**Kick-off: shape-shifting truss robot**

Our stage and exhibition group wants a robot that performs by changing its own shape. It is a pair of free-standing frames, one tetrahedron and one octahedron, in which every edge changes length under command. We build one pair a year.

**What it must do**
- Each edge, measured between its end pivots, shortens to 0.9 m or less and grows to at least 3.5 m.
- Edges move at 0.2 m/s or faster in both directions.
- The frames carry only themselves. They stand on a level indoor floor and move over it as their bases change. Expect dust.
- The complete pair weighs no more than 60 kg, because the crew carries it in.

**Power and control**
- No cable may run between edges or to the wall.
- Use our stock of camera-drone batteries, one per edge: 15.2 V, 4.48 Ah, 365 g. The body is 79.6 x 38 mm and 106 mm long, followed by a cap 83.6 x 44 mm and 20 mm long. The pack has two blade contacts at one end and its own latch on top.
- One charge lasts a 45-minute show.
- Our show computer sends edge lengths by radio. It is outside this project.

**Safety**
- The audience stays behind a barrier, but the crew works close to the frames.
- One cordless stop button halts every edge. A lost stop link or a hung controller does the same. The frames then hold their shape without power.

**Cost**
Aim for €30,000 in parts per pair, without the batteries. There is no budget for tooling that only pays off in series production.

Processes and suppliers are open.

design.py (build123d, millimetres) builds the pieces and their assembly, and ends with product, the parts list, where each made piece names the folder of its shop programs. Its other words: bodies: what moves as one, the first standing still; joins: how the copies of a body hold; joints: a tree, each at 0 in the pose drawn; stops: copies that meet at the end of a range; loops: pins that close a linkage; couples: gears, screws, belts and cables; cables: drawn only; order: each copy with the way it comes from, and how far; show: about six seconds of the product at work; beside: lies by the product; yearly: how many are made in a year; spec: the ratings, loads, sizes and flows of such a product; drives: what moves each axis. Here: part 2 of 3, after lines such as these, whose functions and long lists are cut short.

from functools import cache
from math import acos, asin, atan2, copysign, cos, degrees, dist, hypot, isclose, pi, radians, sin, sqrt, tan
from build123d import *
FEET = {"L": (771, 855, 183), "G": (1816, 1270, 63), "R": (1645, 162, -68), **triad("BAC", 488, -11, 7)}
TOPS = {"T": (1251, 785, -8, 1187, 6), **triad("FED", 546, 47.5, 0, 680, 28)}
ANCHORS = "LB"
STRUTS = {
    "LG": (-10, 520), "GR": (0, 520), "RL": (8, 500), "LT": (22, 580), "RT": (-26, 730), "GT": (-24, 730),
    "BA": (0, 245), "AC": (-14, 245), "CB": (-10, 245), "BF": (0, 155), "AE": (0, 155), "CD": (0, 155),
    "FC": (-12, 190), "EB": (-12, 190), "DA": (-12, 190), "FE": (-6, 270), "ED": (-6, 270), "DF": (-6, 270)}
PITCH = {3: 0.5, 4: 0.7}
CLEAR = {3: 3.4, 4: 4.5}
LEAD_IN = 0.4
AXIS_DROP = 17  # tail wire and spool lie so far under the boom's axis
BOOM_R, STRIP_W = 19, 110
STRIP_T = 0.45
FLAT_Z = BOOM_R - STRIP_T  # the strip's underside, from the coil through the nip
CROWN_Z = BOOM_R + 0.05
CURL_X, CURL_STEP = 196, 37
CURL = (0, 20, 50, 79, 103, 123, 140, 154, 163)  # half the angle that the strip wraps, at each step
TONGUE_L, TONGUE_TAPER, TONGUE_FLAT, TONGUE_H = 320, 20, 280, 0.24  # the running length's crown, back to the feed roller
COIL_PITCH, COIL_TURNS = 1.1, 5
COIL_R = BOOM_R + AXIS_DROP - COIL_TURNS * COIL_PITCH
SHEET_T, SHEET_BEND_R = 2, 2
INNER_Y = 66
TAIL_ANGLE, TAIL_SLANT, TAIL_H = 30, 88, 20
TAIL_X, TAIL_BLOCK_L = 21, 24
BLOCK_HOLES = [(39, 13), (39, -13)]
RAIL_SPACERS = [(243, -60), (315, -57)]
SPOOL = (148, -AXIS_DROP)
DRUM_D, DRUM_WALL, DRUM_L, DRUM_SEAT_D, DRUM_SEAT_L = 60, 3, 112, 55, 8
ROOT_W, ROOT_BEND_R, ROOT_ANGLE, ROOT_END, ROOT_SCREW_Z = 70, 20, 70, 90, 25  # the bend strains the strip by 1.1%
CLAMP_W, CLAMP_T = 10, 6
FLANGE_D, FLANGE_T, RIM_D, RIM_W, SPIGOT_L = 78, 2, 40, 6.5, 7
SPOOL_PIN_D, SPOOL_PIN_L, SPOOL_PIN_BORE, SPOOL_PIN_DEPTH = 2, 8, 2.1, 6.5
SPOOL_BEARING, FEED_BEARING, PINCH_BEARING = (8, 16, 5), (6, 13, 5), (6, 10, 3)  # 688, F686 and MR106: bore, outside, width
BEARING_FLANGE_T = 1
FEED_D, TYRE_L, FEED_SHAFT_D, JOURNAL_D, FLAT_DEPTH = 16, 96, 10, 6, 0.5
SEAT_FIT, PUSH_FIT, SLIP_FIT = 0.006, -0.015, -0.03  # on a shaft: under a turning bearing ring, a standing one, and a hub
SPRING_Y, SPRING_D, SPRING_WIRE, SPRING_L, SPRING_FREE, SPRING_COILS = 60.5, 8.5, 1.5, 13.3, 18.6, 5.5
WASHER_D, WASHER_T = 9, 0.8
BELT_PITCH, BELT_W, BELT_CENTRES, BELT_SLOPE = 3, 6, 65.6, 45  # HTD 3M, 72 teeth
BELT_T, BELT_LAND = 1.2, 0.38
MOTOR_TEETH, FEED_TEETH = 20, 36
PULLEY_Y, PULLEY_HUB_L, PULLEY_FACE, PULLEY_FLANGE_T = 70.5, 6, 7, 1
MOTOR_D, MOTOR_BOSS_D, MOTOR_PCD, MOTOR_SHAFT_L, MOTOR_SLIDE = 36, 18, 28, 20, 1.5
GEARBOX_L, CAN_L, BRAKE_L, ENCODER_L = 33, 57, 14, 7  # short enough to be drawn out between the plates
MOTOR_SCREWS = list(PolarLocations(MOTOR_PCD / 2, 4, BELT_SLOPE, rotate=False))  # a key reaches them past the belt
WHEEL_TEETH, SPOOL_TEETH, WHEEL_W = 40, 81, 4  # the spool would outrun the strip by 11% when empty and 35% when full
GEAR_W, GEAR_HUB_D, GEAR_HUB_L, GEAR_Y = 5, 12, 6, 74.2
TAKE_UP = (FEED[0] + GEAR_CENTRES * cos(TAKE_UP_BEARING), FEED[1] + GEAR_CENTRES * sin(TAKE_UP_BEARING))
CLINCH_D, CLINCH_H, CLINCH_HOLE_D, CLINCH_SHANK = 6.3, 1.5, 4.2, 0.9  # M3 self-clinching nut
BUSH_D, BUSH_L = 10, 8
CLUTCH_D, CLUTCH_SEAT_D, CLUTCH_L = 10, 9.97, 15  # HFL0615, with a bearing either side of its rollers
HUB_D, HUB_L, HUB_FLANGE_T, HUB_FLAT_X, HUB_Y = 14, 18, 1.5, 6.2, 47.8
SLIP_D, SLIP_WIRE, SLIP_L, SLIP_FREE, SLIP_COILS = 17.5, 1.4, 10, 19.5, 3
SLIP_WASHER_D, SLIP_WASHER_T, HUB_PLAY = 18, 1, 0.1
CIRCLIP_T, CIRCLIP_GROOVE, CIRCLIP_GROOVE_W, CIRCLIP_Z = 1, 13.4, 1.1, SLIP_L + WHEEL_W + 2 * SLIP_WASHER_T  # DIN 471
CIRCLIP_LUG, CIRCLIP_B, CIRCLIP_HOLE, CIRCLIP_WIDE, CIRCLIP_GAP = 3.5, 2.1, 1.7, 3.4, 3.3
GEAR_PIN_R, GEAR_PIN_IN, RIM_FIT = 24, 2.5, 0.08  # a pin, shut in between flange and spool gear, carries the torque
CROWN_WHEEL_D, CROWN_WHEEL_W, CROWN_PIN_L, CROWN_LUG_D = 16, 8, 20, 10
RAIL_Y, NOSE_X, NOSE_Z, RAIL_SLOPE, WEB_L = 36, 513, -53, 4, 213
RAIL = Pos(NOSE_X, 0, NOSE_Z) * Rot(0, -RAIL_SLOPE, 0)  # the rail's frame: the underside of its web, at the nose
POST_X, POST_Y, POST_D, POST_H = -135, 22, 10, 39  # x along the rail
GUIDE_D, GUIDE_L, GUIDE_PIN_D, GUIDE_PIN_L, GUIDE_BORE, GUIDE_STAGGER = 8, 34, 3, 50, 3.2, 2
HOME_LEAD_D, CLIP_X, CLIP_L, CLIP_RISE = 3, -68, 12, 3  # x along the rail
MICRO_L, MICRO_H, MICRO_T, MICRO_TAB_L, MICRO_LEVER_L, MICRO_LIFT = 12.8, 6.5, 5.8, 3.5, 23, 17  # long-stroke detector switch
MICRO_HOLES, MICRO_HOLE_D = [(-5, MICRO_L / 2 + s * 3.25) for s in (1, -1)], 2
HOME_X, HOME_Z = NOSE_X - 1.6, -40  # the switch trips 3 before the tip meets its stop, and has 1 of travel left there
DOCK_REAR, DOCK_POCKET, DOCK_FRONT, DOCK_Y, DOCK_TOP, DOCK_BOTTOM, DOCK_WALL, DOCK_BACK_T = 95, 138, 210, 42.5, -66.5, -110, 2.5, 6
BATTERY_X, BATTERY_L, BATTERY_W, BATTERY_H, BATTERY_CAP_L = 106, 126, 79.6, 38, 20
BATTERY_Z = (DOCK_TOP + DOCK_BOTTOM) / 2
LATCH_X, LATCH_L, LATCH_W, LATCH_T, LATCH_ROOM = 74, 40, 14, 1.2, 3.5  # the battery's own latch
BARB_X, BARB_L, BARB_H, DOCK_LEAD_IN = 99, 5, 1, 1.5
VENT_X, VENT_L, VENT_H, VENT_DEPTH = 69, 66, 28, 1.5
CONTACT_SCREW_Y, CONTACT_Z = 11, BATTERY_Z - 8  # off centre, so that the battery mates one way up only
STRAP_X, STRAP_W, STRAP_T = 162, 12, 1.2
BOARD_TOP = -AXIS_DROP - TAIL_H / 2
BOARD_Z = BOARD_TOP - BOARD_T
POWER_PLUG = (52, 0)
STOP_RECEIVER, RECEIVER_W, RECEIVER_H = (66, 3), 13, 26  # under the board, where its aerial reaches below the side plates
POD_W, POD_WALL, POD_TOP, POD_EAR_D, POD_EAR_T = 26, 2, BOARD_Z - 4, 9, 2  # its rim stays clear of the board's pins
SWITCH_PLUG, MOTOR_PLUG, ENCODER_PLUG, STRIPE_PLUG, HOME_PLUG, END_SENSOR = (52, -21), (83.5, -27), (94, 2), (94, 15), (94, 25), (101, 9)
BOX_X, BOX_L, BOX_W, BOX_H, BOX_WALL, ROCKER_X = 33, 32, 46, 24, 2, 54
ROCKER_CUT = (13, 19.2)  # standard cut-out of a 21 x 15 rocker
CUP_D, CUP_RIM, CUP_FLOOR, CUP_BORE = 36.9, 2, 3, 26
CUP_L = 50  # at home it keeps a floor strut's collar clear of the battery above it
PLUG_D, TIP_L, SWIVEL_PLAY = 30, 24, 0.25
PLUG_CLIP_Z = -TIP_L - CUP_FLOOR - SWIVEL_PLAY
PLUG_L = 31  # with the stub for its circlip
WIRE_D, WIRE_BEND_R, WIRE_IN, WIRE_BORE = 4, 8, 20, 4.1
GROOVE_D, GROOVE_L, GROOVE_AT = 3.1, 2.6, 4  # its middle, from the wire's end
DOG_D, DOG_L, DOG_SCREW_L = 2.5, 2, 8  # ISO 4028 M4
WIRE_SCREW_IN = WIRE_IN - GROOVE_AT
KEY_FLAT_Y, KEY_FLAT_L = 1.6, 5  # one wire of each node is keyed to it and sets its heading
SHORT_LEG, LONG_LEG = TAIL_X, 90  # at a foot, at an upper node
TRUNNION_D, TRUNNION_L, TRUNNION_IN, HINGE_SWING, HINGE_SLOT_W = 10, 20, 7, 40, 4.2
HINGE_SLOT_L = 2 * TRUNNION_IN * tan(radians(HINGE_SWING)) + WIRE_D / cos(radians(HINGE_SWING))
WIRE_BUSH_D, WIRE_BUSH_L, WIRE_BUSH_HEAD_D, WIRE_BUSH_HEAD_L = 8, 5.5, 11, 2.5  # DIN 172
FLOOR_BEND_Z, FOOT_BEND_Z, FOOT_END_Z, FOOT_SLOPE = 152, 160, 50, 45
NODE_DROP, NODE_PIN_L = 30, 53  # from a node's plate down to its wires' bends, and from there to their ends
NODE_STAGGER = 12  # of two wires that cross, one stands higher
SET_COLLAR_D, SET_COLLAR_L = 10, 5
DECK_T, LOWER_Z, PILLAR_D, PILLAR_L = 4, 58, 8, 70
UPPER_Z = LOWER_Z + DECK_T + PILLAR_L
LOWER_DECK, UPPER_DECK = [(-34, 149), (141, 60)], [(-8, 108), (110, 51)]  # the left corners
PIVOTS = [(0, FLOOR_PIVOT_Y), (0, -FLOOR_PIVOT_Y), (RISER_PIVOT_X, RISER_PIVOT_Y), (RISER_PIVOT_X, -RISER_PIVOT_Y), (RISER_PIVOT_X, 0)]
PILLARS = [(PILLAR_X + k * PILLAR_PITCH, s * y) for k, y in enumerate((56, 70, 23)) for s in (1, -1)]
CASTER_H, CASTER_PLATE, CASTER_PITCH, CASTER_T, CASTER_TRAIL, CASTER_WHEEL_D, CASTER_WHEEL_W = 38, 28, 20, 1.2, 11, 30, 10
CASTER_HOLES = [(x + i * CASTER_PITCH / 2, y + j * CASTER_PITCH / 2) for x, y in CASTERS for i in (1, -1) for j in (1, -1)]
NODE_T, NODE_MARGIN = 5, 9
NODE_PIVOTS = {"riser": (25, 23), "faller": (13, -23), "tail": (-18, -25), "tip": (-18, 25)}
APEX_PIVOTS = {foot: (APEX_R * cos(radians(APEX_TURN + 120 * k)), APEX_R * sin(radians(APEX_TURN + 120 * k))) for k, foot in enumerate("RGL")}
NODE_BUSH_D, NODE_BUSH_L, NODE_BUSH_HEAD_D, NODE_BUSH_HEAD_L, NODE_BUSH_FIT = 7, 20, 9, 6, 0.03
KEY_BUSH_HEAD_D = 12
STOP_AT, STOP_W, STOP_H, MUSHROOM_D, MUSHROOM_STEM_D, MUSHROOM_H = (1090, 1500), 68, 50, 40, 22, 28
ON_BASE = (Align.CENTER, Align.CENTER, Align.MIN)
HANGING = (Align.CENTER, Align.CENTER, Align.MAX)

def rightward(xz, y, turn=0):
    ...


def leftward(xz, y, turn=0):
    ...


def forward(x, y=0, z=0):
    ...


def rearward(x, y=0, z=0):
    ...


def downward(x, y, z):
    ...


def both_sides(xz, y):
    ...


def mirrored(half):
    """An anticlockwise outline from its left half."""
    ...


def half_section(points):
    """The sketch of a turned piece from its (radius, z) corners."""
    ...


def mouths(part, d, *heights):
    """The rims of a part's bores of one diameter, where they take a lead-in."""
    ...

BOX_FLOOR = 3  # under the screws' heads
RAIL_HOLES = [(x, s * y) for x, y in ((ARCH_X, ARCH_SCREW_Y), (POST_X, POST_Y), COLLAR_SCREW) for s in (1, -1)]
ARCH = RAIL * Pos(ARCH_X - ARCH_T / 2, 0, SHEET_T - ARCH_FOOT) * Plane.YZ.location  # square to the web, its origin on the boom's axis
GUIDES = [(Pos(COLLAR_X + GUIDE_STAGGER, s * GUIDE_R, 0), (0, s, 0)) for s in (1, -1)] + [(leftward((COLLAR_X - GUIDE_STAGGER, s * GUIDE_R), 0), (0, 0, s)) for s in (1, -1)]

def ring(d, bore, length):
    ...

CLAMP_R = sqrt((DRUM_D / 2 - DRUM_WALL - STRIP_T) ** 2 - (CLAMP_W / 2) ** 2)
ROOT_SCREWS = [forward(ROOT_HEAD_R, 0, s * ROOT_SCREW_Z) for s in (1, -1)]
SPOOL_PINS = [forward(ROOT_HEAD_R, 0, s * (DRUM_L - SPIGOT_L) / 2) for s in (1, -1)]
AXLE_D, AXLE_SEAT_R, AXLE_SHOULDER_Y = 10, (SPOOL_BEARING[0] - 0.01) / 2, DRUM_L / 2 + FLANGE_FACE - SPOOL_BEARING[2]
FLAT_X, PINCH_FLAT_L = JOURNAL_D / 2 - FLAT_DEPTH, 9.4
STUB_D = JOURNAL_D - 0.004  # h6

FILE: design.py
# ---- Tip and end wires
def tip_disc():
    with BuildPart() as plug:
        Cylinder(PLUG_D / 2, TIP_L, align=HANGING)
        chamfer(plug.edges().filter_by(GeomType.CIRCLE), LEAD_IN)
        Cylinder(HUB_D / 2, PLUG_L, align=HANGING)
        chamfer(plug.edges().sort_by(Axis.Z)[0], LEAD_IN)
        with Locations((0, 0, PLUG_CLIP_Z - CIRCLIP_T)):
            Cylinder(HUB_D, CIRCLIP_GROOVE_W, align=ON_BASE, mode=Mode.SUBTRACT)
            Cylinder(CIRCLIP_GROOVE / 2, CIRCLIP_GROOVE_W, align=ON_BASE)
    return plug.part


def make_tip_plug():
    disc = tip_disc()
    with BuildPart() as plug:
        add(disc)
        CounterSinkHole(WIRE_BORE / 2, WIRE_BORE / 2 + LEAD_IN, WIRE_IN, 90)
        with Locations(forward(-WIRE_D, 0, -WIRE_SCREW_IN)):
            Cylinder(2, PLUG_D, align=ON_BASE, mode=Mode.SUBTRACT)
    return plug.part


def make_hinge_plug():
    """The tip plug of a slanting strut."""
    disc = tip_disc()
    with BuildPart() as plug:
        add(disc)
        with Locations(leftward((0, -TRUNNION_IN), 0)):
            Hole(TRUNNION_D / 2)
        with BuildSketch():
            SlotOverall(HINGE_SLOT_L, HINGE_SLOT_W)
        extrude(amount=-TRUNNION_IN, mode=Mode.SUBTRACT)
    return plug.part


def make_trunnion():
    with BuildPart() as trunnion:
        Cylinder((TRUNNION_D + 2 * SLIP_FIT) / 2, TRUNNION_L)
        chamfer(trunnion.edges().filter_by(GeomType.CIRCLE), LEAD_IN)
        Hole(2)
        with Locations(leftward((0, 0), 0)):
            Hole(WIRE_BORE / 2)
    return trunnion.part


def make_tip_cup():
    with BuildPart() as cup:
        Cylinder(CUP_D / 2, CUP_L, align=HANGING)
        chamfer(cup.edges().sort_by(Axis.Z)[0], LEAD_IN)
        Cylinder(BOOM_R, CUP_RIM, align=HANGING)
        CounterBoreHole(HUB_D / 2 + SWIVEL_PLAY, PLUG_D / 2 + SWIVEL_PLAY, TIP_L)
        with Locations((0, 0, -CUP_L)):
            Hole(CUP_BORE / 2, CUP_L - TIP_L - CUP_FLOOR)
        chamfer(mouths(cup, PLUG_D + 2 * SWIVEL_PLAY, 0), LEAD_IN)
    return cup.part


# The leg in the node, the leg in the strut, and its slope against the node's plate.
FLOOR_PIN_L, FOOT_PIN_L = FLOOR_BEND_Z - FOOT_END_Z, FOOT_BEND_Z - FOOT_END_Z
WIRES = {"Floor tail wire": (FLOOR_PIN_L, SHORT_LEG + WIRE_IN, 0), "Floor tip wire": (FLOOR_PIN_L + AXIS_DROP, SHORT_LEG + WIRE_IN, 0),
         "Foot wire": (FOOT_PIN_L, SHORT_LEG + TRUNNION_IN + GROOVE_AT, FOOT_SLOPE),
         "Top tail wire": (NODE_PIN_L, LONG_LEG + WIRE_IN, -23), "Top tip wire": (NODE_PIN_L, LONG_LEG + WIRE_IN, -25),
         "Node wire": (NODE_PIN_L, LONG_LEG + TRUNNION_IN + GROOVE_AT, 26), "Apex wire": (NODE_PIN_L, LONG_LEG + TRUNNION_IN + GROOVE_AT, 52.5)}
HINGED = ("Foot wire", "Node wire", "Apex wire")
KEY_DROP = {"Floor tail wire": FLOOR_BEND_Z - UPPER_Z - DECK_T, "Top tail wire": NODE_DROP, "Apex wire": NODE_DROP}  # from the bend to the key bush's seat


def end_wire(piece):
    pin, reach, slope = WIRES[piece]
    leg = Rot(0, -slope, 0)
    with BuildPart() as wire:
        with BuildLine():
            FilletPolyline((0, 0, -pin), (0, 0, 0), (leg * Pos(reach, 0)).position, radius=WIRE_BEND_R)
        with BuildSketch(Plane.XY.offset(-pin)):
            Circle(WIRE_D / 2)
        sweep()
        chamfer(wire.faces().filter_by(GeomType.PLANE).edges(), LEAD_IN)
        with Locations(leg * forward(reach - GROOVE_AT)):
            Cylinder(WIRE_D, GROOVE_L, mode=Mode.SUBTRACT)
            Cylinder(GROOVE_D / 2, GROOVE_L)
        if piece in KEY_DROP:
            with Locations((0, KEY_FLAT_Y, NODE_BUSH_HEAD_L / 2 - KEY_DROP[piece])):
                Box(WIRE_D, WIRE_D, KEY_FLAT_L, align=(Align.CENTER, Align.MIN, Align.CENTER), mode=Mode.SUBTRACT)
    return wire.part


def make_floor_tail_wire():
    return end_wire("Floor tail wire")


def make_floor_tip_wire():
    return end_wire("Floor tip wire")


def make_foot_wire():
    return end_wire("Foot wire")


def make_top_tail_wire():
    return end_wire("Top tail wire")


def make_top_tip_wire():
    return end_wire("Top tip wire")


def make_node_wire():
    return end_wire("Node wire")


def make_apex_wire():
    return end_wire("Apex wire")


# ---- Trolleys and upper nodes
def deck_sketch(corners):
    with BuildSketch() as deck:
        Polygon(*mirrored(corners), align=None)
        fillet(deck.vertices(), 3)
        with Locations(*PILLARS):
            Circle(CLEAR[4] / 2, mode=Mode.SUBTRACT)
    return deck.sketch


def make_lower_deck():
    outline = deck_sketch(LOWER_DECK)
    with BuildPart() as deck:
        extrude(outline, DECK_T)
        with Locations(*PIVOTS):
            Hole(WIRE_BORE / 2)
        with Locations(*CASTER_HOLES):
            Hole(1.5)
        chamfer(mouths(deck, WIRE_BORE, DECK_T), LEAD_IN)
    return deck.part


SUNK_M4_D = 9  # ISO 10642


def make_upper_deck():
    outline = deck_sketch(UPPER_DECK)
    with BuildPart() as deck:
        extrude(outline, DECK_T)
        with Locations(*PIVOTS):
            Hole(WIRE_BORE / 2)
        with Locations((*PIVOTS[1], DECK_T)):
            CounterSinkHole(NODE_BUSH_D / 2, NODE_BUSH_D / 2 + LEAD_IN, counter_sink_angle=90)
        with Locations(*[(x, y, DECK_T) for x, y in PILLARS]):
            CounterSinkHole(CLEAR[4] / 2, SUNK_M4_D / 2, counter_sink_angle=90)
        chamfer(mouths(deck, WIRE_BORE, DECK_T), LEAD_IN)
    return deck.part


def node_sketch(pivots):
    with BuildSketch() as outline:
        Polygon(*sorted(pivots, key=lambda p: atan2(p[1], p[0])), align=None)
        offset(amount=NODE_MARGIN)
    return outline.sketch


def node_plate(pivots):
    outline = node_sketch(pivots)
    with BuildPart() as plate:
        extrude(outline, NODE_T)
        with Locations(*pivots):
            Hole(NODE_BUSH_D / 2)
        chamfer(mouths(plate, NODE_BUSH_D, 0), LEAD_IN)
    return plate.part


def make_node_plate():
    return node_plate(list(NODE_PIVOTS.values()))


def make_apex_plate():
    return node_plate(list(APEX_PIVOTS.values()))


NODE_BUSH = [(NODE_BUSH_D / 2 - 0.1, NODE_BUSH_L - NODE_BUSH_HEAD_L), (NODE_BUSH_D / 2 - 0.1, NODE_T + 1), ((NODE_BUSH_D + NODE_BUSH_FIT) / 2, NODE_T), ((NODE_BUSH_D + NODE_BUSH_FIT) / 2, 0)]


def wire_bush(head_d, tapped=False):
    section = half_section([(WIRE_BORE / 2, NODE_BUSH[0][1]), *NODE_BUSH, (head_d / 2, 0), (head_d / 2, -NODE_BUSH_HEAD_L), (WIRE_BORE / 2, -NODE_BUSH_HEAD_L)])
    with BuildPart() as bush:
        revolve(section, Axis.Z)
        chamfer(mouths(bush, WIRE_BORE, -NODE_BUSH_HEAD_L), LEAD_IN)
        if tapped:
            with Locations(rightward((0, -NODE_BUSH_HEAD_L / 2), 0)):
                Hole(2)
    return bush.part


def make_node_bush():
    return wire_bush(NODE_BUSH_HEAD_D)


def make_key_bush():
    return wire_bush(KEY_BUSH_HEAD_D, tapped=True)


def spiral(plane, first_r, turns):
    """The strip's section, winding outward and clockwise from the plane's x axis."""
    rise = COIL_PITCH / 2
    with BuildSketch(plane) as section:
        with BuildLine():
            for inset in (0, STRIP_T):
                for k in range(2 * turns):
                    r, s = first_r + k * rise - inset, (-1) ** k
                    ThreePointArc((s * r, 0), (-s * rise / 2, -s * (r + rise / 2)), (-s * (r + rise), 0))
            for r in (first_r, first_r + turns * COIL_PITCH):
                Line((r - STRIP_T, 0), (r, 0))
        make_face()
    return section.sketch


def make_boom_root():
    """Curves through the drum's window and under the clamp."""
    wall_r = DRUM_D / 2 - DRUM_WALL
    dip = degrees(acos((wall_r - ROOT_BEND_R) / (COIL_R - ROOT_BEND_R)))
    with BuildPart() as root:
        with BuildSketch(Rot(0, 0, -ROOT_ANGLE)):
            with BuildLine():
                sides = []
                for inset in (0, STRIP_T):
                    bend = CenterArc((COIL_R - ROOT_BEND_R, 0), ROOT_BEND_R - inset, 0, dip)
                    seat = CenterArc((0, 0), wall_r - inset, dip, ROOT_END - dip)
                    Line(bend @ 1, seat @ 0)
                    sides.append((bend @ 0, seat @ 1))
                for end in zip(*sides):
                    Line(*end)
            make_face()
        extrude(amount=ROOT_W / 2, both=True)
        with Locations(*[forward(wall_r, 0, s * ROOT_SCREW_Z) for s in (1, -1)]):
            Hole(CLEAR[3] / 2, 1)
    return root.part


def curl_section(x, half_angle):
    with BuildSketch(Plane.YZ.offset(x)) as section:
        with BuildLine():
            sides = []
            for out in (0, STRIP_T):
                if half_angle:
                    r, turns = STRIP_W / 2 / radians(half_angle), [radians(half_angle) * k / 8 for k in range(-8, 9)]
                    sides.append([((r + out) * sin(a), CROWN_Z - r + (r + out) * cos(a)) for a in turns])
                else:
                    sides.append([(STRIP_W * k / 16, FLAT_Z + out) for k in range(-8, 9)])
                Spline(*sides[-1])
            for end in (0, -1):
                Line(sides[0][end], sides[1][end])
        make_face()
    return section.sketch


def make_boom_curl():
    sections = [curl_section(CURL_X + k * CURL_STEP, a) for k, a in enumerate(CURL)]
    turns = spiral(Plane(rightward(SPOOL, 0, 90)), COIL_R, COIL_TURNS)
    with BuildPart() as curl:
        loft(sections)
        extrude(curl.faces().sort_by(Axis.X)[0], CURL_X - SPOOL[0], dir=(-1, 0, 0))
        extrude(turns, STRIP_W / 2, both=True)
    return curl.part


def make_boom_tube(length):
    """The round length, its tip at the origin and its slit down."""
    bore_r = BOOM_R - STRIP_T
    slit = 2 * BOOM_R * tan(pi - STRIP_W / 2 / bore_r)
    rear = -length - TONGUE_L
    with BuildPart() as tube:
        with BuildSketch(Plane.YZ.offset(-CUP_RIM)):
            Circle(BOOM_R)
            Circle(bore_r, mode=Mode.SUBTRACT)
            Polygon((0, 0), (-slit, -2 * BOOM_R), (slit, -2 * BOOM_R), align=None, mode=Mode.SUBTRACT)
        extrude(amount=rear + CUP_RIM)
        with BuildSketch(Plane.XZ):
            Polygon((rear, bore_r - TONGUE_H), (rear, -BOOM_R), (-length, -BOOM_R), (-length - TONGUE_TAPER, 0), (rear + TONGUE_FLAT, bore_r - TONGUE_H), align=None)
        extrude(amount=2 * BOOM_R, both=True, mode=Mode.SUBTRACT)
    return tube.part


# ---- Other bought parts
def make_gearmotor():
    """Gearbox, motor, spring-applied brake and encoder in one line; the face is z = 0."""
    with BuildPart() as motor:
        z = 0
        for length, step in ((GEARBOX_L, 0), (CAN_L, 0.3), (BRAKE_L, 1), (ENCODER_L, 2)):
            with Locations((0, 0, z)):
                Cylinder(MOTOR_D / 2 - step, length, align=HANGING)
            z -= length
        Cylinder(MOTOR_BOSS_D / 2, SHEET_T, align=ON_BASE)
        Hole(JOURNAL_D / 2 + 0.05, 12)
        with Locations(*MOTOR_SCREWS):
            Hole(1.5, 7)
    return motor.part


def make_motor_shaft():
    with BuildPart() as shaft:
        with Locations((0, 0, MOTOR_SHAFT_L)):
            Cylinder(JOURNAL_D / 2, MOTOR_SHAFT_L + 12, align=HANGING)
            with Locations((FLAT_X, 0)):
                Box(JOURNAL_D, JOURNAL_D, 30, align=(Align.MIN, Align.CENTER, Align.CENTER), mode=Mode.SUBTRACT)
    return shaft.part


PULLEY_HUB_D = 14


def pulley_radius(teeth):
    return teeth * BELT_PITCH / (2 * pi) - BELT_LAND


def make_pulley(teeth):
    r = pulley_radius(teeth)
    with BuildPart() as pulley:
        Cylinder(PULLEY_HUB_D / 2, PULLEY_HUB_L, align=ON_BASE)
        with Locations((0, 0, PULLEY_HUB_L), (0, 0, PULLEY_HUB_L + PULLEY_FLANGE_T + PULLEY_FACE)):
            Cylinder(r + 2.5, PULLEY_FLANGE_T, align=ON_BASE)
        with BuildSketch(Plane.XY.offset(PULLEY_HUB_L + PULLEY_FLANGE_T)):
            Circle(r)
            with PolarLocations(r, teeth):
                Rectangle(2.4, 1.7, mode=Mode.SUBTRACT)
        extrude(amount=PULLEY_FACE)
        with BuildSketch(Plane.XY.offset(PULLEY_HUB_L + PULLEY_FACE + 2 * PULLEY_FLANGE_T)):  # the seam where the flange is rolled on
            Circle(r - 2)
            Circle(r - 3.5, mode=Mode.SUBTRACT)
        extrude(amount=-0.6, mode=Mode.SUBTRACT)
        Hole(JOURNAL_D / 2)
        with Locations(forward(0, 0, PULLEY_HUB_L / 2)):
            Cylinder(1.5, PULLEY_HUB_D, align=ON_BASE, mode=Mode.SUBTRACT)
    return pulley.part


def make_belt():
    big, small = pulley_radius(FEED_TEETH), pulley_radius(MOTOR_TEETH)
    lean = asin((big - small) / BELT_CENTRES)
    with BuildPart() as belt:
        for out, mode in ((BELT_T, Mode.ADD), (0, Mode.SUBTRACT)):
            (ax, ay), (bx, by) = [(x + (r + out) * sin(lean), (r + out) * cos(lean)) for x, r in ((0, big), (BELT_CENTRES, small))]
            with BuildSketch():
                with BuildLine():
                    ThreePointArc((ax, ay), (-big - out, 0), (ax, -ay))
                    Line((ax, -ay), (bx, -by))
                    ThreePointArc((bx, -by), (BELT_CENTRES + small + out, 0), (bx, by))
                    Line((bx, by), (ax, ay))
                make_face()
            extrude(amount=BELT_W / 2, both=True, mode=mode)
    return belt.part


def race_diameter(size):
    return size[0] + 0.32 * (size[1] - size[0])


def make_inner_ring(size):
    return ring(race_diameter(size), size[0], size[2])


def make_outer_ring(size, flanged=False):
    with BuildPart() as outer:
        Cylinder(size[1] / 2, size[2], align=ON_BASE)
        if flanged:
            Cylinder(size[1] / 2 + 1, BEARING_FLANGE_T, align=ON_BASE)
        Hole(race_diameter(size) / 2 + 0.05)
    return outer.part


def make_dowel(d, length):
    with BuildPart() as pin:
        Cylinder(d / 2, length, align=ON_BASE)
    return pin.part


def make_clinch_nut():
    with BuildPart() as nut:
        Cylinder(CLINCH_D / 2, CLINCH_H, align=ON_BASE)
        Cylinder(CLINCH_HOLE_D / 2, CLINCH_SHANK, align=HANGING)
        Hole(1.5)
    return nut.part


def make_lead_clip():
    with BuildPart() as clip:
        Box(CLIP_L, CLIP_L, 1, align=ON_BASE)
        with BuildSketch(Plane.YZ):
            with Locations((0, CLIP_RISE)):
                Circle(HOME_LEAD_D / 2 + 1)
                Circle(HOME_LEAD_D / 2, mode=Mode.SUBTRACT)
                Rectangle(2, CLIP_L, align=(Align.CENTER, Align.MIN), mode=Mode.SUBTRACT)
        extrude(amount=CLIP_L / 4, both=True)
    return clip.part


def make_battery():
    """The shell; x runs from its contact end to its cap."""
    with BuildPart() as shell:
        with BuildSketch(Plane.YZ.offset(BATTERY_L)):
            with Locations((0, -1.5)):
                RectangleRounded(BATTERY_W + 4, BATTERY_H + 6, 14)
        extrude(amount=-BATTERY_CAP_L)
        fillet(shell.edges().group_by(Axis.X)[-1], 10)
        with BuildSketch(Plane.YZ):
            RectangleRounded(BATTERY_W, BATTERY_H, 3)
        extrude(amount=BATTERY_L - BATTERY_CAP_L)
        with Locations((VENT_X, 0, 0)):
            Box(VENT_L, BATTERY_W - 2 * VENT_DEPTH, VENT_H, mode=Mode.SUBTRACT)
        with BuildSketch(Plane.XZ):
            with Locations((VENT_X, 0)):
                with GridLocations(VENT_L / 4, VENT_H / 3, 4, 3):
                    Rectangle(VENT_L / 4 - 1, VENT_H / 3 - 1)
        extrude(amount=BATTERY_W, both=True, mode=Mode.SUBTRACT)
        with Locations(*[(0, y, CONTACT_Z - BATTERY_Z) for y in (4, -4)]):
            Box(16, 1, 6, mode=Mode.SUBTRACT)
        top = BATTERY_H / 2
        with Locations((LATCH_X, 0, top - LATCH_ROOM)):  # the latch is pressed down at the cap, to draw the battery
            Box(LATCH_L + 1, LATCH_W + 2, BATTERY_H, align=(Align.MIN, Align.CENTER, Align.MIN), mode=Mode.SUBTRACT)
        with BuildSketch(Plane.XZ):
            with Locations((LATCH_X, top)):
                Rectangle(LATCH_L, LATCH_T, align=(Align.MIN, Align.MAX))
            Polygon((BARB_X - BARB_L, top), (BARB_X, top), (BARB_X, top + BARB_H), align=None)
        extrude(amount=LATCH_W / 2, both=True)
    return shell.part


def make_battery_cells():
    with BuildPart() as cells:
        with Locations((VENT_X, 0, 0)):
            Box(VENT_L, BATTERY_W - 2 * VENT_DEPTH, VENT_H)
    return cells.part


def make_battery_gauge():
    """The lit ring round the button, and four charge bars."""
    with BuildPart() as gauge:
        with BuildSketch(Plane.YZ.offset(BATTERY_L)):
            with Locations((-17, 0)):
                Circle(7)
                Circle(4.5, mode=Mode.SUBTRACT)
            with Locations((9, 0)):
                with GridLocations(8, 0, 4, 1):
                    Rectangle(5, 9)
            with Locations((5, 0)):
                Rectangle(32, 0.8)
        extrude(amount=0.6)
    return gauge.part


CONTACT_EAR_T = 1.5


def make_battery_contacts():
    depth = BATTERY_X - DOCK_REAR - DOCK_BACK_T
    with BuildPart() as block:
        Box(10, 2 * CONTACT_SCREW_Y + 8, CONTACT_EAR_T, align=ON_BASE)
        Box(10, 14, depth, align=ON_BASE)
        with Locations((0, 4, depth), (0, -4, depth)):
            Box(6, 1, 7, align=ON_BASE)
        with Locations((0, CONTACT_SCREW_Y), (0, -CONTACT_SCREW_Y)):
            Hole(1.2)
    return block.part


def make_strap():
    """Drawn tight round the dock's tray and the battery; z = 0 on the tray."""
    bottom = BATTERY_Z - BATTERY_H / 2 - DOCK_TOP
    half = [(BATTERY_W / 2, bottom), (BATTERY_W / 2, -4 * DOCK_WALL), (DOCK_Y, -DOCK_WALL), (DOCK_Y, 0)]
    corners = half + [(-y, z) for y, z in half[::-1]]
    with BuildPart() as strap:
        with BuildSketch(Plane.YZ):
            Polygon(*corners, align=None)
            offset(amount=STRAP_T)
            Polygon(*corners, align=None, mode=Mode.SUBTRACT)
        extrude(amount=STRAP_W / 2, both=True)
    return strap.part


ROCKER_DEPTH, ROCKER_TAB_L = 12.5, 7.5


def make_main_switch():
    with BuildPart() as switch:
        Box(15, 21, 2, align=ON_BASE)
        Box(ROCKER_CUT[0] - 0.2, ROCKER_CUT[1] - 0.2, ROCKER_DEPTH, align=HANGING)
        with BuildSketch(Plane.YZ):  # barbs under the panel
            Polygon((-10, -BOX_WALL), (-9, -7), (9, -7), (10, -BOX_WALL), align=None)
        extrude(amount=2, both=True)
        with Locations((0, 0, -ROCKER_DEPTH), (0, -7, -ROCKER_DEPTH)):
            Box(4.8, 0.8, ROCKER_TAB_L, align=HANGING)
    return switch.part


def make_rocker():
    with BuildPart() as rocker:
        with BuildSketch(Plane.YZ):
            Polygon((-8, 2), (8, 2), (8, 5.5), (0, 3.2), (-8, 2.8), align=None)
        extrude(amount=5, both=True)
    return rocker.part


def make_home_switch():
    """The case stands on z = 0 with its lever side on x = 0."""
    with BuildPart() as switch:
        Box(MICRO_H, MICRO_T, MICRO_L, align=(Align.MAX, Align.CENTER, Align.MIN))
        with Locations(*[leftward(xz, 0) for xz in MICRO_HOLES]):
            Hole(MICRO_HOLE_D / 2)
        with Locations(rearward(-MICRO_H, 0, MICRO_L / 2)), GridLocations(5.08, 0, 3, 1):
            Box(0.5, 1.2, MICRO_TAB_L, align=ON_BASE)
        with Locations(Pos(0.3, 0, 1) * Rot(0, MICRO_LIFT, 0)):
            Cylinder(0.6, 3.2, rotation=(90, 0, 0))
            Box(0.3, 3.2, MICRO_LEVER_L, align=ON_BASE)
    return switch.part


def make_end_sensor():
    """Looks along x at the coil. The strip's last two turns are white outside, and show just past the longest edge, with 380 still wound."""
    with BuildPart() as sensor:
        Box(6, 10, 12, align=ON_BASE)
        with Locations(forward(3, 0, -AXIS_DROP - BOARD_TOP - 1)), GridLocations(0, 4, 1, 2):
            Cylinder(1.5, 1, align=ON_BASE)
    return sensor.part


def make_stop_receiver():
    with BuildPart() as receiver:
        Box(RECEIVER_W, RECEIVER_W, RECEIVER_H, align=ON_BASE)
        chamfer(receiver.edges().group_by(Axis.Z)[-1], 1)
    return receiver.part


def make_stop_transmitter():
    with BuildPart() as case:
        with BuildSketch():
            RectangleRounded(STOP_W, STOP_W, 8)
        extrude(amount=STOP_H)
        fillet(case.edges().group_by(Axis.Z)[-1], 4)
    return case.part


def make_stop_button():
    with BuildPart() as button:
        with Locations((0, 0, STOP_H + MUSHROOM_H)):
            Cylinder(MUSHROOM_STEM_D / 2, MUSHROOM_H, align=HANGING)
            Cylinder(MUSHROOM_D / 2, MUSHROOM_H / 2, align=HANGING)
        fillet(button.edges().sort_by(Axis.Z)[-1], 8)
    return button.part


def make_tail_bush():
    with BuildPart() as bush:
        Cylinder(WIRE_BUSH_HEAD_D / 2, WIRE_BUSH_HEAD_L, align=ON_BASE)
        Cylinder(WIRE_BUSH_D / 2, WIRE_BUSH_L, align=HANGING)
        Hole(WIRE_BORE / 2)
        chamfer(mouths(bush, WIRE_BORE, WIRE_BUSH_HEAD_L), 1)
    return bush.part


def make_circlip_ring():
    inner = CIRCLIP_GROOVE / 2  # it sits on the groove's floor
    across = CIRCLIP_GAP / 2 + CIRCLIP_WIDE / 2  # from the middle to a plier hole
    with BuildPart() as ring:
        with BuildSketch() as flat:
            with Locations((0, 0.2 * CIRCLIP_B)):
                Circle(inner + 0.8 * CIRCLIP_B)  # off centre: the ring thins towards its lugs
            with Locations((-across, -0.6 * inner), (across, -0.6 * inner)):
                Rectangle(CIRCLIP_WIDE, inner + CIRCLIP_LUG, align=(Align.CENTER, Align.MAX))
            Circle(inner + CIRCLIP_LUG, mode=Mode.INTERSECT)
            Circle(inner, mode=Mode.SUBTRACT)
            Rectangle(CIRCLIP_GAP, inner + 2 * CIRCLIP_LUG, align=(Align.CENTER, Align.MAX), mode=Mode.SUBTRACT)
            fillet(flat.vertices(), 0.15 * CIRCLIP_B)
            down = sqrt((inner + CIRCLIP_LUG - CIRCLIP_HOLE) ** 2 - across**2)
            with Locations((-across, -down), (across, -down)):
                Circle(CIRCLIP_HOLE / 2, mode=Mode.SUBTRACT)  # for the pliers
        extrude(amount=CIRCLIP_T)
    return ring.part


# Keyed plugs, each in its socket: length along y, width, height.
CONNECTORS = {"Battery plug": (10.2, 5.2, 24), "Power plug": (7.9, 8.5, 16.5), "Encoder plug": (13.9, 4.5, 8), "Sensor plug": (7.9, 4.5, 8)}

def make_connector(length, width, height):
    with BuildPart() as pair:
        Box(width, length, 0.6 * height, align=ON_BASE)
        chamfer(pair.edges().filter_by(Axis.Z).group_by(Axis.Y)[0], 1)
        Box(width - 1, length - 1.5, height, align=ON_BASE)
    return pair.part


def make_set_collar():
    with BuildPart() as collar:
        Cylinder(SET_COLLAR_D / 2, SET_COLLAR_L, align=ON_BASE)
        Hole(WIRE_D / 2 + 0.02)
        with Locations(forward(0, 0, SET_COLLAR_L / 2)):
            Cylinder(1.5, SET_COLLAR_D, align=ON_BASE, mode=Mode.SUBTRACT)
    return collar.part


CASTER_RACE_H, CASTER_AXLE = 3.5, (-CASTER_TRAIL, CASTER_WHEEL_D / 2 - CASTER_H)


def make_caster_plate():
    with BuildPart() as plate:
        with BuildSketch():
            RectangleRounded(CASTER_PLATE, CASTER_PLATE, 3)
            with GridLocations(CASTER_PITCH, CASTER_PITCH, 2, 2):
                Circle(CLEAR[3] / 2, mode=Mode.SUBTRACT)
        extrude(amount=-CASTER_T)
        Cylinder(9, CASTER_RACE_H, align=HANGING)
        Cylinder(2.5, CASTER_RACE_H + 3, align=HANGING)
    return plate.part


def make_caster_fork():
    top, (x, z) = -CASTER_RACE_H - 0.1, CASTER_AXLE
    with BuildPart() as fork:
        with BuildSketch(Plane.XZ):
            Polygon((7, top), (-7, top), (x - 4, z + 2), (x - 3, z - 4), (x + 4, z - 4), (7, top - 8), align=None)
        extrude(amount=CASTER_WHEEL_W / 2 + 1.5, both=True)
        Box(3 * CASTER_H, CASTER_WHEEL_W + 0.6, 3 * CASTER_H, mode=Mode.SUBTRACT)
        with Locations((0, 0, top)):
            Cylinder(10, 3, align=HANGING)
            Hole(2.55, 4)
        with Locations(leftward(CASTER_AXLE, 0)):
            Cylinder(2, CASTER_WHEEL_W + 4)
    return fork.part


def make_caster_wheel():
    with BuildPart() as wheel:
        Cylinder(CASTER_WHEEL_D / 2, CASTER_WHEEL_W)
        chamfer(wheel.edges().filter_by(GeomType.CIRCLE), 1.5)
        with BuildSketch(Plane.XY.offset(CASTER_WHEEL_W / 2), Plane.XY.offset(-CASTER_WHEEL_W / 2)):
            Circle(10.5)
            Circle(4.5, mode=Mode.SUBTRACT)
        extrude(amount=2, both=True, mode=Mode.SUBTRACT)
        Hole(2.05)
    return wheel.part


STANDOFF_L, STANDOFF_STUD = LOWER_Z - CASTER_H, 4


def make_standoff():
    with BuildPart() as standoff:
        with BuildSketch():
            RegularPolygon(2.75, 6, major_radius=False)
        extrude(amount=STANDOFF_L)
        Cylinder(1.5, STANDOFF_STUD, align=HANGING)
        with Locations((0, 0, STANDOFF_L)):
            Hole(1.5, 6)
    return standoff.part


# Screws in metal, and all set screws, go in with medium thread-locker
SCREWS = {"Button M3x6": ("ISO7380", 3, 6), "Button M3x8": ("ISO7380", 3, 8), "Button M3x10": ("ISO7380", 3, 10), "Button M3x25": ("ISO7380", 3, 25),
          "Button M4x10": ("ISO7380", 4, 10), "Button M4x12": ("ISO7380", 4, 12), "Button M4x40": ("ISO7380", 4, 40), "Cap M4x10": ("ISO4762", 4, 10), "Sunk M3x10": ("ISO10642", 3, 10), "Sunk M4x12": ("ISO10642", 4, 12),
          "Set screw M3x4": ("ISO4026", 3, 4), "Set screw M4x5": ("ISO4026", 4, 5), "Tapping 2.9x9.5": ("TAPPING", 2.9, 9.5), "Tapping 2.2x6.5": ("TAPPING", 2.2, 6.5)}


def make_screw(standard, d, length):
    head = {"ISO7380": [(0.5, 0), (0.95, 0), (0.95, 0.1), (0.75, 0.38), (0.42, 0.55)], "ISO4762": [(0.5, 0), (0.875, 0), (0.875, 1)], "ISO10642": [(0.5, -0.62), (1.12, 0)],
            "ISO4026": [(0.5, 0)], "TAPPING": [(0.5, 0), (0.95, 0), (0.95, 0.48), (0.62, 0.83)]}[standard]  # in diameters
    top = head[-1][1] * d
    section = half_section([(0, -length), (d / 2, -length), *[(r * d, z * d) for r, z in head], (0, top)])
    with BuildPart() as screw:
        revolve(section, Axis.Z)
        with BuildSketch(Plane.XY.offset(top)):
            RegularPolygon(d / 4 if standard == "ISO4026" else d / 3, 6, major_radius=False)
        extrude(amount=-0.4 * d, mode=Mode.SUBTRACT)
    return screw.part


def make_dog_screw():
    with BuildPart() as screw:
        add(make_screw("ISO4026", 4, DOG_SCREW_L - DOG_L))
        with Locations((0, 0, DOG_L - DOG_SCREW_L)):
            Cylinder(DOG_D / 2, DOG_L, align=HANGING)
    return screw.part


SENSOR_EAR_T = 2.5


def make_stripe_sensor():
    with BuildPart() as sensor:
        with Locations((0, 0, 5)):
            Box(SENSOR_EAR_T, 12, 20, align=(Align.MIN, Align.CENTER, Align.CENTER))
            Box(6, 12, 10, align=(Align.MIN, Align.CENTER, Align.MIN))
        with Locations(forward(0)):
            Hole(1.6)
    return sensor.part


# ---- The list of pieces
AL, SHEET_AL, ACETAL, STAINLESS = "aluminium 6061-T6", "aluminium 5052-H32", "acetal (POM)", "stainless steel 303"
BLACK_AL, SLATE_AL = "black anodised", "#586c74 anodised"
MADE = {
    "Left plate": (SHEET_AL, "white paint"), "Right plate": (SHEET_AL, "white paint"), "Nose rail": (SHEET_AL, "white paint"), "Tail block": (AL, "white paint"),
    "Cross spacer": (AL, BLACK_AL), "Rail spacer": (AL, BLACK_AL), "Hood": ("PA12", "white plastic"), "Dock": ("PA12", "white plastic"),
    "Switch box": ("PA12", "black plastic"), "Board": ("FR4", "black plastic"), "Arch guide": ("acrylic", "clear"), "Edge post": (ACETAL, "black plastic"),
    "Collar": ("PA12", "black plastic"), "Guide roller": (ACETAL, "white plastic"), "Spool drum": (AL, "aluminium"), "Root clamp": (AL, "aluminium"),
    "Spool flange": (ACETAL, "black plastic"), "Spool axle": (AL, "aluminium"), "Drag ring": ("felt", "grey felt"), "Feed shaft": (STAINLESS, "stainless steel"),
    "Feed tyre": ("rubber NBR", "black rubber"), "Pinch axle": (STAINLESS, "stainless steel"), "Pinch roller": (AL, "aluminium"), "Pinch spring": ("spring steel", "steel"),
    "Pinion": ("brass C360", "brass"), "Take up gear": ("brass C360", "brass"), "Take up block": (AL, "aluminium"), "Take up shaft": ("tool steel O1", "steel"),
    "Take up wheel": (ACETAL, "white plastic"), "Take up hub": (AL, "aluminium"), "Tip plug": (AL, BLACK_AL), "Tip cup": ("PA12", "black plastic"), "Lower deck": (AL, SLATE_AL), "Upper deck": (AL, SLATE_AL),
    "Pillar": (AL, BLACK_AL), "Node plate": (AL, BLACK_AL), "Apex plate": (AL, BLACK_AL), "Node bush": ("brass C360", "nickel"),
    "Key bush": (STAINLESS, "stainless steel"), "Hinge block": (AL, "white paint"), "Hinge plug": (AL, BLACK_AL), "Trunnion": ("brass C360", "brass"), "Rail sleeve": (AL, BLACK_AL),
    "Nip block": (AL, "aluminium"), "Crown wheel": (ACETAL, "white plastic"), "Spool gear": (ACETAL, "black plastic"), "Slip washer": ("stainless steel 304", "stainless steel"),
    "Slip spring": ("spring steel", "steel"), **{wire: ("spring steel", "steel") for wire in WIRES}, "Tail pod": ("PA12", "black plastic")}


def make_pinch_spring():
    return ring(SPRING_D, SPRING_D - 2 * SPRING_WIRE, SPRING_L)


def make_slip_spring():
    return ring(SLIP_D, SLIP_D - 2 * SLIP_WIRE, SLIP_L)


def thread(d, start, end, male=False):
    return {"male": male, "d": d, "pitch": PITCH[d], "from": start, "to": end}


def bought(name, material, finish, grams, **more):
    return {"bought": name, "material": material, "finish": finish, "grams": grams, **more}


def bearing(piece, name, size, flanged=False):
    grams = (size[1] ** 2 - size[0] ** 2) * size[2] / 250
    return {f"{piece} inner": (lambda: make_inner_ring(size), bought(name, "steel", "steel", round(0.3 * grams, 1))),
            f"{piece} outer": (lambda: make_outer_ring(size, flanged), bought(name, "steel", "steel", round(0.7 * grams, 1)))}


BOOM = "bistable reeled carbon-fibre slit tube, 38 mm, 110 x 0.45 strip, E 75 GPa, G 15 GPa, 4.3 m, striped inside, white outside at the root"
STOP = "wireless emergency stop transmitter 868 MHz, fail-safe, latching 40 mm mushroom button, with its cells"
GEARMOTOR = "planetary gear motor 36 mm, 14.8 V 55 W, 14:1, 760 rpm, 0.45 N m, with spring-applied brake and encoder"
BATTERY = "drone battery 4S lithium-polymer 15.2 V 4480 mAh, with protection, thermistor and charge gauge"
MAIN_SWITCH = "rocker switch 21 x 15, 1-pole, 10 A 24 V"
CASTER = "swivel castor, top plate 28 x 28, 30 x 10 wheel, 15 kg"
HUB_THREAD = [thread(3, (JOURNAL_D / 2, 0, PULLEY_HUB_L / 2), (PULLEY_HUB_D / 2, 0, PULLEY_HUB_L / 2))]
BOUGHT = {
    "Boom root": (make_boom_root, bought(BOOM, "carbon fibre", "black plastic", 2, flexible=True)),
    "Boom curl": (make_boom_curl, bought(BOOM, "carbon fibre", "black plastic", 273, flexible=True)),
    **{f"Boom tube {n}": (lambda n=n: make_boom_tube(n), bought(BOOM, "carbon fibre", "black plastic", round(0.077 * n + 13), flexible=True)) for _, n in STRUTS.values()},
    "Gearmotor": (make_gearmotor, bought(GEARMOTOR, "steel", "grey zinc steel", 480, threads=[thread(3, (x, y, 0), (x, y, -7)) for x, y, _ in (p.position for p in MOTOR_SCREWS)])),
    "Motor shaft": (make_motor_shaft, bought(GEARMOTOR, "steel C45", "steel", 7)),
    "Motor pulley": (lambda: make_pulley(MOTOR_TEETH), bought("timing pulley HTD 3M, 20 teeth, 6 mm belt, bore 6", "aluminium 6061", "aluminium", 8, threads=HUB_THREAD)),
    "Feed pulley": (lambda: make_pulley(FEED_TEETH), bought("timing pulley HTD 3M, 36 teeth, 6 mm belt, bore 6", "aluminium 6061", "aluminium", 23, threads=HUB_THREAD)),
    "Belt": (make_belt, bought("timing belt round-tooth 3 mm, 6 wide, endless, 216 long, 72 teeth", "rubber", "black rubber", 3, flexible=True)),
    **bearing("Spool bearing", "BEARING 688", SPOOL_BEARING),
    **bearing("Feed bearing", "flanged ball bearing F686ZZ, 6 x 13 x 5", FEED_BEARING, True),
    **bearing("Pinch bearing", "ball bearing MR106ZZ, 6 x 10 x 3", PINCH_BEARING),
    "Take up bush": (lambda: ring(BUSH_D, JOURNAL_D + 0.03, BUSH_L), bought("sintered bronze bush 6 x 10 x 8", "sintered bronze", "bronze", 2.6)),
    "One way clutch": (lambda: ring(CLUTCH_D, STUB_D, CLUTCH_L), bought("drawn-cup one-way roller clutch with bearings HFL0615, 6 x 10 x 15", "steel", "steel", 4)),
    "Circlip": (make_circlip_ring, bought("shaft circlip DIN 471 14 x 1, groove 13.4 x 1.1", "spring steel", "blackened spring steel", 0.65, flexible=True)),
    "Spring cap": (lambda: ring(WASHER_D, 3.2, WASHER_T), bought("large plain washer ISO 7093 M3, 3.2 x 9 x 0.8", "steel", "zinc steel", 0.35)),
    "Washer M4": (lambda: ring(WASHER_D, 4.3, WASHER_T), {"bought": "ISO7089 M4", "finish": "blackened steel"}),
    "Tail bush": (make_tail_bush, bought("headed drill bush DIN 172 A 4.1 x 8, hardened", "steel", "blackened steel", 3)),
    "Dog screw": (make_dog_screw, bought("socket set screw with dog point DIN 915 M4 x 8, hardened", "steel", "blackened steel", 0.5, threads=[thread(4, (0, 0, 0), (0, 0, DOG_L - DOG_SCREW_L), True)])),
    "Crown pin": (lambda: make_dowel(GUIDE_PIN_D, CROWN_PIN_L), {"bought": "ISO2338 3x20"}),
    "Guide pin": (lambda: make_dowel(GUIDE_PIN_D, GUIDE_PIN_L), {"bought": "ISO2338 3x50"}),
    "Spool pin": (lambda: make_dowel(SPOOL_PIN_D, SPOOL_PIN_L), {"bought": "ISO2338 2x8"}),
    "Clinch nut": (make_clinch_nut, {"bought": "CLINCH M3"}),
    "Lead clip": (make_lead_clip, bought("self-adhesive cable clip for 3 mm cable", "pa66", "white plastic", 0.3)),
    "Battery": (make_battery, bought(BATTERY, "pc", "white plastic", 145)),
    "Battery cells": (make_battery_cells, bought(BATTERY, "lithium polymer", "#15202a plastic", 220)),
    "Battery gauge": (make_battery_gauge, bought(BATTERY, "pc", "#40ffa0 plastic", 0.2)),
    "Battery contacts": (make_battery_contacts, bought("two-blade battery connector, 20 A", "pa66", "black plastic", 3)),
    "Strap": (make_strap, bought("rubber-faced hook-and-loop battery strap 12 x 300", "fabric", "black fabric", 3, flexible=True)),
    "Main switch": (make_main_switch, bought(MAIN_SWITCH, "pa66", "black plastic", 3.5)),
    "Rocker": (make_rocker, bought(MAIN_SWITCH, "pc", "red plastic", 0.4)),
    "Home switch": (make_home_switch, bought("long-stroke detector microswitch with lever, 13 x 6, 0.1 A, 1.5 pretravel, 4 overtravel", "pbt", "black plastic", 0.6)),
    "End sensor": (make_end_sensor, bought("side-looking reflective optical sensor, 3.3 V 20 mA, PCB", "pc", "black plastic", 0.8)),
    "Stop receiver": (make_stop_receiver, bought("fail-safe radio stop receiver 868 MHz, 9 to 24 V 20 mA, 1 A contact, PCB", "pc", "black plastic", 6)),
    "Stop transmitter": (make_stop_transmitter, bought(STOP, "abs", "yellow plastic", 190)),
    "Stop button": (make_stop_button, bought(STOP, "pc", "red plastic", 20)),
    "Stripe sensor": (make_stripe_sensor, bought("reflective optical sensor, 3.3 V 20 mA, with lead", "pc", "black plastic", 2)),
    **{piece: (lambda piece=piece: make_connector(*CONNECTORS[piece]), bought(name, "pa66", finish, grams)) for piece, name, finish, grams in (
        ("Battery plug", "XT30 plug and board socket, 15 A", "black plastic", 2), ("Power plug", "JST VH plug and header, 2-way, 10 A", "white plastic", 1.3),
        ("Encoder plug", "JST PH plug and header, 6-way, 2 A", "white plastic", 0.6), ("Sensor plug", "JST PH plug and header, 3-way, 2 A", "white plastic", 0.3))},
    "Set collar": (make_set_collar, bought("set collar 4 x 10 x 5, tapped M3", "stainless steel", "stainless steel", 2.4, threads=[thread(3, (WIRE_D / 2, 0, SET_COLLAR_L / 2), (SET_COLLAR_D / 2, 0, SET_COLLAR_L / 2))])),
    "Caster plate": (make_caster_plate, bought(CASTER, "zinc steel", "zinc steel", 11)),
    "Caster fork": (make_caster_fork, bought(CASTER, "zinc steel", "zinc steel", 13)),
    "Caster wheel": (make_caster_wheel, bought(CASTER, "nylon", "black plastic", 6.5)),
    "Standoff": (make_standoff, bought("male-female hexagon standoff M3 x 20 + 4, 5.5 across flats, steel", "steel", "blackened steel", 4,
                                       threads=[thread(3, (0, 0, 0), (0, 0, -STANDOFF_STUD), True), thread(3, (0, 0, STANDOFF_L), (0, 0, STANDOFF_L - 6))])),
    **{piece: (lambda size=size: make_screw(*size), {"bought": f"{size[0]} {'M' * (size[0] != 'TAPPING')}{size[1]}x{size[2]}", "finish": "blackened steel"}) for piece, size in SCREWS.items()}}

pieces = {name: {"folder": name.lower().replace(" ", "_"), "material": material, "finish": finish} for name, (material, finish) in MADE.items()}
pieces |= {name: entry for name, (_, entry) in BOUGHT.items()}

# ---- Where the copies go, and in what order
places, bodies = {}, {"standing feet": []}
joins, joints, loops, couples, drives, stops, cables = [], [], [], [], [], [], []
HERE = Location()
UP, DOWN, LEFT, RIGHT, AHEAD = Vector(0, 0, 1), Vector(0, 0, -1), Vector(0, 1, 0), Vector(0, -1, 0), Vector(1, 0, 0)


class Bench:
    """One strut, trolley or node: its frame, its main body and the copies that it has so far."""

    def __init__(self, frame, body):
        self.frame, self.body, self.copies = frame, body, {}

    def point(self, *xyz):
        return (self.frame * Pos(*xyz)).position

    def direction(self, way):
        return self.point(*way) - self.frame.position

    def put(self, unit, spots=HERE, way=None, travel=15, body=None, **how):
        """Steps that put a piece, or the parts of a bought unit with their bodies, on each spot; it comes along the spot's z unless a way is given."""
        steps = {}
        for spot in spots if isinstance(spots, list) else [spots]:
            come = self.direction(way or (spot * Pos(UP)).position - spot.position).normalized()
            step = steps.setdefault(tuple(round(v, 3) for v in come), {"put": [], **(how or {"from": come, "travel": travel})})
            for piece, owner in (unit if isinstance(unit, dict) else {unit: body}).items():
                places.setdefault(piece, []).append(self.frame * spot)
                copy = f"{piece}-{len(places[piece])}"
                for names in (self.copies.setdefault(piece, []), bodies.setdefault(owner or self.body, []), step["put"]):
                    names.append(copy)
        return list(steps.values())

    def __getitem__(self, piece):
        return self.copies[piece][-1]

    def join(self, piece, other, how):
        partners = self.copies[other]
        joins.extend([copy, partners[k % len(partners)], how] for k, copy in enumerate(self.copies[piece]))

    def group(self, name, steps, way, travel, **how):
        return [{"group": name, "steps": steps}, {"put": ["@" + name], "from": self.direction(way), "travel": travel, **how}]


def node_body(node):
    return "standing feet" if node in ANCHORS else f"foot {node}" if node in FEET else f"node {node}"


def node_frame(node):
    x, y, heading, z, lean = TOPS[node] if node in TOPS else (*FEET[node], 0, 0)
    return Pos(x, y, z) * Rot(0, 0, heading) * Rot(0, -lean, 0)


def strut_ends(name):
    """The wire at a strut's tail and that at its tip, each with the place of its bend in the node."""
    tail, tip = name
    if tail in FEET and tip in FEET:
        return ("Floor tail wire", (*PIVOTS[1], FLOOR_BEND_Z)), ("Floor tip wire", (*PIVOTS[0], FLOOR_BEND_Z + AXIS_DROP * cos(radians(STRUTS[name][0]))))
    if tip == "T":
        return ("Foot wire", (*PIVOTS[4], FOOT_BEND_Z)), ("Apex wire", (*APEX_PIVOTS[tail], -NODE_DROP))
    if tail in FEET:
        return ("Foot wire", (*PIVOTS[2], FOOT_BEND_Z)), ("Node wire", (*NODE_PIVOTS["riser"], -NODE_DROP))
    if tip in FEET:
        return ("Node wire", (*NODE_PIVOTS["faller"], NODE_STAGGER - NODE_DROP)), ("Foot wire", (*PIVOTS[3], FOOT_BEND_Z))
    return ("Top tail wire", (*NODE_PIVOTS["tail"], -NODE_DROP)), ("Top tip wire", (*NODE_PIVOTS["tip"], -NODE_DROP))


def keyed_ends(node):
    """The struts whose wires are keyed to a node, each with its end there: 0 for the tail."""
    if node == "T":
        return [(foot + node, 1) for foot in APEX_PIVOTS]
    return [(name, 0) for name in STRUTS if name[0] == node and (name[1] in FEET) == (node in FEET)]


def spanning(start, end, roll):
    """The frame on a boom's axis, where that lies over the start and runs through the end; and the length between them."""
    span, aside, above = end - start, AXIS_DROP * sin(radians(roll)), AXIS_DROP * cos(radians(roll))
    plan, length = hypot(span.X, span.Y), sqrt(span.length ** 2 - AXIS_DROP ** 2)
    heading = atan2(span.Y, span.X) + asin(aside / plan)
    slope = atan2(span.Z, sqrt(plan ** 2 - aside ** 2)) - atan2(above, length)
    return Pos(start) * Rot(0, 0, degrees(heading)) * Rot(0, -degrees(slope), 0) * Rot(roll, 0, 0) * Pos(0, 0, AXIS_DROP), length


def hinged_leg(wire, away, across, toward):
    """The way of a hinged wire's leg: at its slope to the node, square to its trunnion, and toward its strut."""
    slope, level = radians(WIRES[wire][2]), across - away * across.dot(away)
    aside, ahead = -sin(slope) * across.dot(away) / level.length, level.cross(away).normalized()
    return away * sin(slope) + level.normalized() * aside + ahead * copysign(sqrt(cos(slope) ** 2 - aside ** 2), ahead.dot(toward))


@cache
def strut_pose(name):
    """A strut's frame, the x of its tip, and the frames of its two wires."""
    wires, spots = zip(*strut_ends(name))
    anchors = corners = [(node_frame(node) * Pos(*spot)).position for node, spot in zip(name, spots)]
    aways = [UP if node in FEET else -node_frame(node).z_axis.direction for node in name]
    for _ in range(12):  # the trunnions' places and the strut's direction settle together
        frame, length = spanning(*anchors, STRUTS[name][0])
        along = frame.x_axis.direction
        trunnions = frame.y_axis.direction, along.cross(aways[1])  # across the housing; in the hinge plug, square to the wire's bend
        legs = [hinged_leg(wire, away, across, toward) if wire in HINGED else toward for wire, away, across, toward in zip(wires, aways, trunnions, (along, -along))]
        anchors = [corner + leg * (WIRES[wire][1] - GROOVE_AT) if wire in HINGED else corner for wire, corner, leg in zip(wires, corners, legs)]
    tail_gap, tip_gap = [-TRUNNION_IN if wire in HINGED else WIRES[wire][1] - WIRE_IN for wire in wires]
    wire_frames = [Plane(corner, leg - away * leg.dot(away), away).location for corner, leg, away in zip(corners, legs, aways)]
    return frame * Pos(tail_gap - TAIL_X, 0), TAIL_X + length - tail_gap - tip_gap, wire_frames


def build_nose(s, name):
    screws = [RAIL * downward(x, y, 0) for x, y in RAIL_HOLES]
    steps = s.put("Nose rail", RAIL) + s.put("Lead clip", RAIL * Pos(CLIP_X, 0, SHEET_T))
    s.join("Lead clip", "Nose rail", "glue")
    steps += s.put("Edge post", [RAIL * Pos(POST_X, y, SHEET_T) for y in (POST_Y, -POST_Y)])
    steps += s.put("Arch guide", ARCH, UP, 25)
    steps += s.put("Button M3x8", screws[:4])
    collar = s.put("Collar")
    for spot, way in GUIDES:
        collar += s.put("Guide roller", spot * Pos(0, 0, -GUIDE_L / 2), Vector(way))
        collar += s.put("Guide pin", spot * Pos(0, 0, -GUIDE_PIN_L / 2), travel=60)
    collar += s.put("Home switch", Pos(HOME_X, 0, HOME_Z), path=[s.direction(RIGHT * (MICRO_T - 0.5)), s.direction(AHEAD * 15)])
    s.join("Guide pin", "Collar", "glue")
    s.join("Home switch", "Collar", "glue")
    steps += s.group(f"{name} collar", collar, UP, 15)
    steps += s.put("Tapping 2.9x9.5", screws[4:])
    return steps + s.put("Rail spacer", [rightward(xz, RAIL_Y - SHEET_T) for xz in RAIL_SPACERS], UP - AHEAD, 25)


def fit_bearings(s, piece, spots, inner_body, outer_body, **how):
    return s.put({f"{piece} outer": outer_body, f"{piece} inner": inner_body}, spots, **how)


def build_spool(s, body):
    middle = rightward(SPOOL, 0, 90 + ROOT_ANGLE)
    steps = s.put("Spool drum", middle, body=body)
    steps += s.put("Root clamp", middle * Pos(CLAMP_R - CLAMP_T / 2, 0), travel=DRUM_L, body=body)
    steps += s.put("Sunk M3x10", [middle * p for p in ROOT_SCREWS], body=body)
    steps += s.put("Spool flange", [middle * Rot(flip, 0, -90) * Pos(0, 0, DRUM_L / 2) for flip in (180, 0)], body=body)
    steps += s.put("Spool pin", [middle * p * Pos(0, 0, -SPOOL_PIN_L) for p in SPOOL_PINS], body=body)
    s.join("Spool pin", "Spool drum", "press")
    seat = rightward(SPOOL, -DRUM_L / 2 - FLANGE_T, ROOT_ANGLE)
    steps += s.put("Spool pin", seat * Pos(GEAR_PIN_R, 0, GEAR_PIN_IN - SPOOL_PIN_L), body=body) + s.put("Spool gear", seat, body=body)
    joins.append([s["Spool gear"], s["Spool flange"], "press"])
    steps += s.put("Boom root", middle, body=body, in_place="threaded")  # it is laid under the clamp before the screws go in
    steps += s.put("Spool axle", rightward(SPOOL, 0), travel=2 * INNER_Y)
    steps += fit_bearings(s, "Spool bearing", both_sides(SPOOL, AXLE_SHOULDER_Y), None, body)
    s.join("Spool flange", "Spool drum", "press")
    s.join("Spool bearing outer", "Spool flange", "press")
    return steps


def build_tail(s, block_steps):
    box_top = BOARD_TOP + TAIL_H + BOX_H
    steps = s.put("Board", Pos(0, 0, BOARD_Z))
    for piece, spots in (("Battery plug", [POWER_PLUG]), ("Power plug", [SWITCH_PLUG, MOTOR_PLUG]), ("Encoder plug", [ENCODER_PLUG]), ("Sensor plug", [STRIPE_PLUG, HOME_PLUG]),
                         ("Stop receiver", [STOP_RECEIVER])):
        steps += s.put(piece, [downward(x, y, BOARD_Z) for x, y in spots])
        s.join(piece, "Board", "solder")  # only the socket is soldered; its plug pulls out
    steps += s.put("End sensor", Pos(*END_SENSOR, BOARD_TOP))
    s.join("End sensor", "Board", "solder")
    steps += block_steps + s.put("Tail pod", way=DOWN, travel=30)
    steps += s.put("Button M3x10", [downward(x, y, BOARD_Z - POD_EAR_T) for x, y in BLOCK_HOLES])
    steps += s.put("Switch box", Pos(0, 0, BOARD_TOP + TAIL_H))
    steps += s.put("Button M3x8", [Pos(x, y, BOARD_TOP + TAIL_H + BOX_FLOOR) for x, y in BLOCK_HOLES], travel=35)
    steps += s.put({"Main switch": None, "Rocker": None}, Pos(ROCKER_X, 0, box_top), travel=25)
    s.join("Main switch", "Switch box", "snap")
    return steps


def lock_hub(s, spot, screw_z, body):
    """The set screw of a pulley or gear, on the shaft's flat."""
    return s.put("Set screw M3x4", spot * forward(FLAT_X + 4, 0, screw_z), travel=6, body=body)


def fit_gear(s, piece, xz, turn, body):
    """A brass gear goes on hub first."""
    spot = leftward(xz, -GEAR_Y - GEAR_HUB_L - GEAR_W, turn)
    return s.put(piece, spot, RIGHT, 18, body) + lock_hub(s, spot, GEAR_W + GEAR_HUB_L / 2, body)


def meshing(teeth, mate, mate_teeth, mate_turn):
    """The turn at which a gear on the take-up shaft meshes with its mate."""
    line = degrees(atan2(TAKE_UP[1] - mate[1], TAKE_UP[0] - mate[0]))
    return line + 180 - (180 - mate_teeth * (line - mate_turn)) / teeth


def build_slip_clutch(s, body):
    hub = rightward(TAKE_UP, -HUB_Y, meshing(WHEEL_TEETH, SPOOL, SPOOL_TEETH, ROOT_ANGLE))
    stack = [("Take up hub", 0), ("One way clutch", HUB_L - CLUTCH_L), ("Slip spring", 0), ("Slip washer", SLIP_L), ("Take up wheel", SLIP_L + SLIP_WASHER_T),
             ("Slip washer", CIRCLIP_Z - SLIP_WASHER_T), ("Circlip", CIRCLIP_Z)]
    steps = [step for piece, z in stack for step in s.put(piece, hub * Pos(0, 0, z), travel=HUB_L + 2, body=body)]
    s.join("One way clutch", "Take up hub", "press")
    return steps
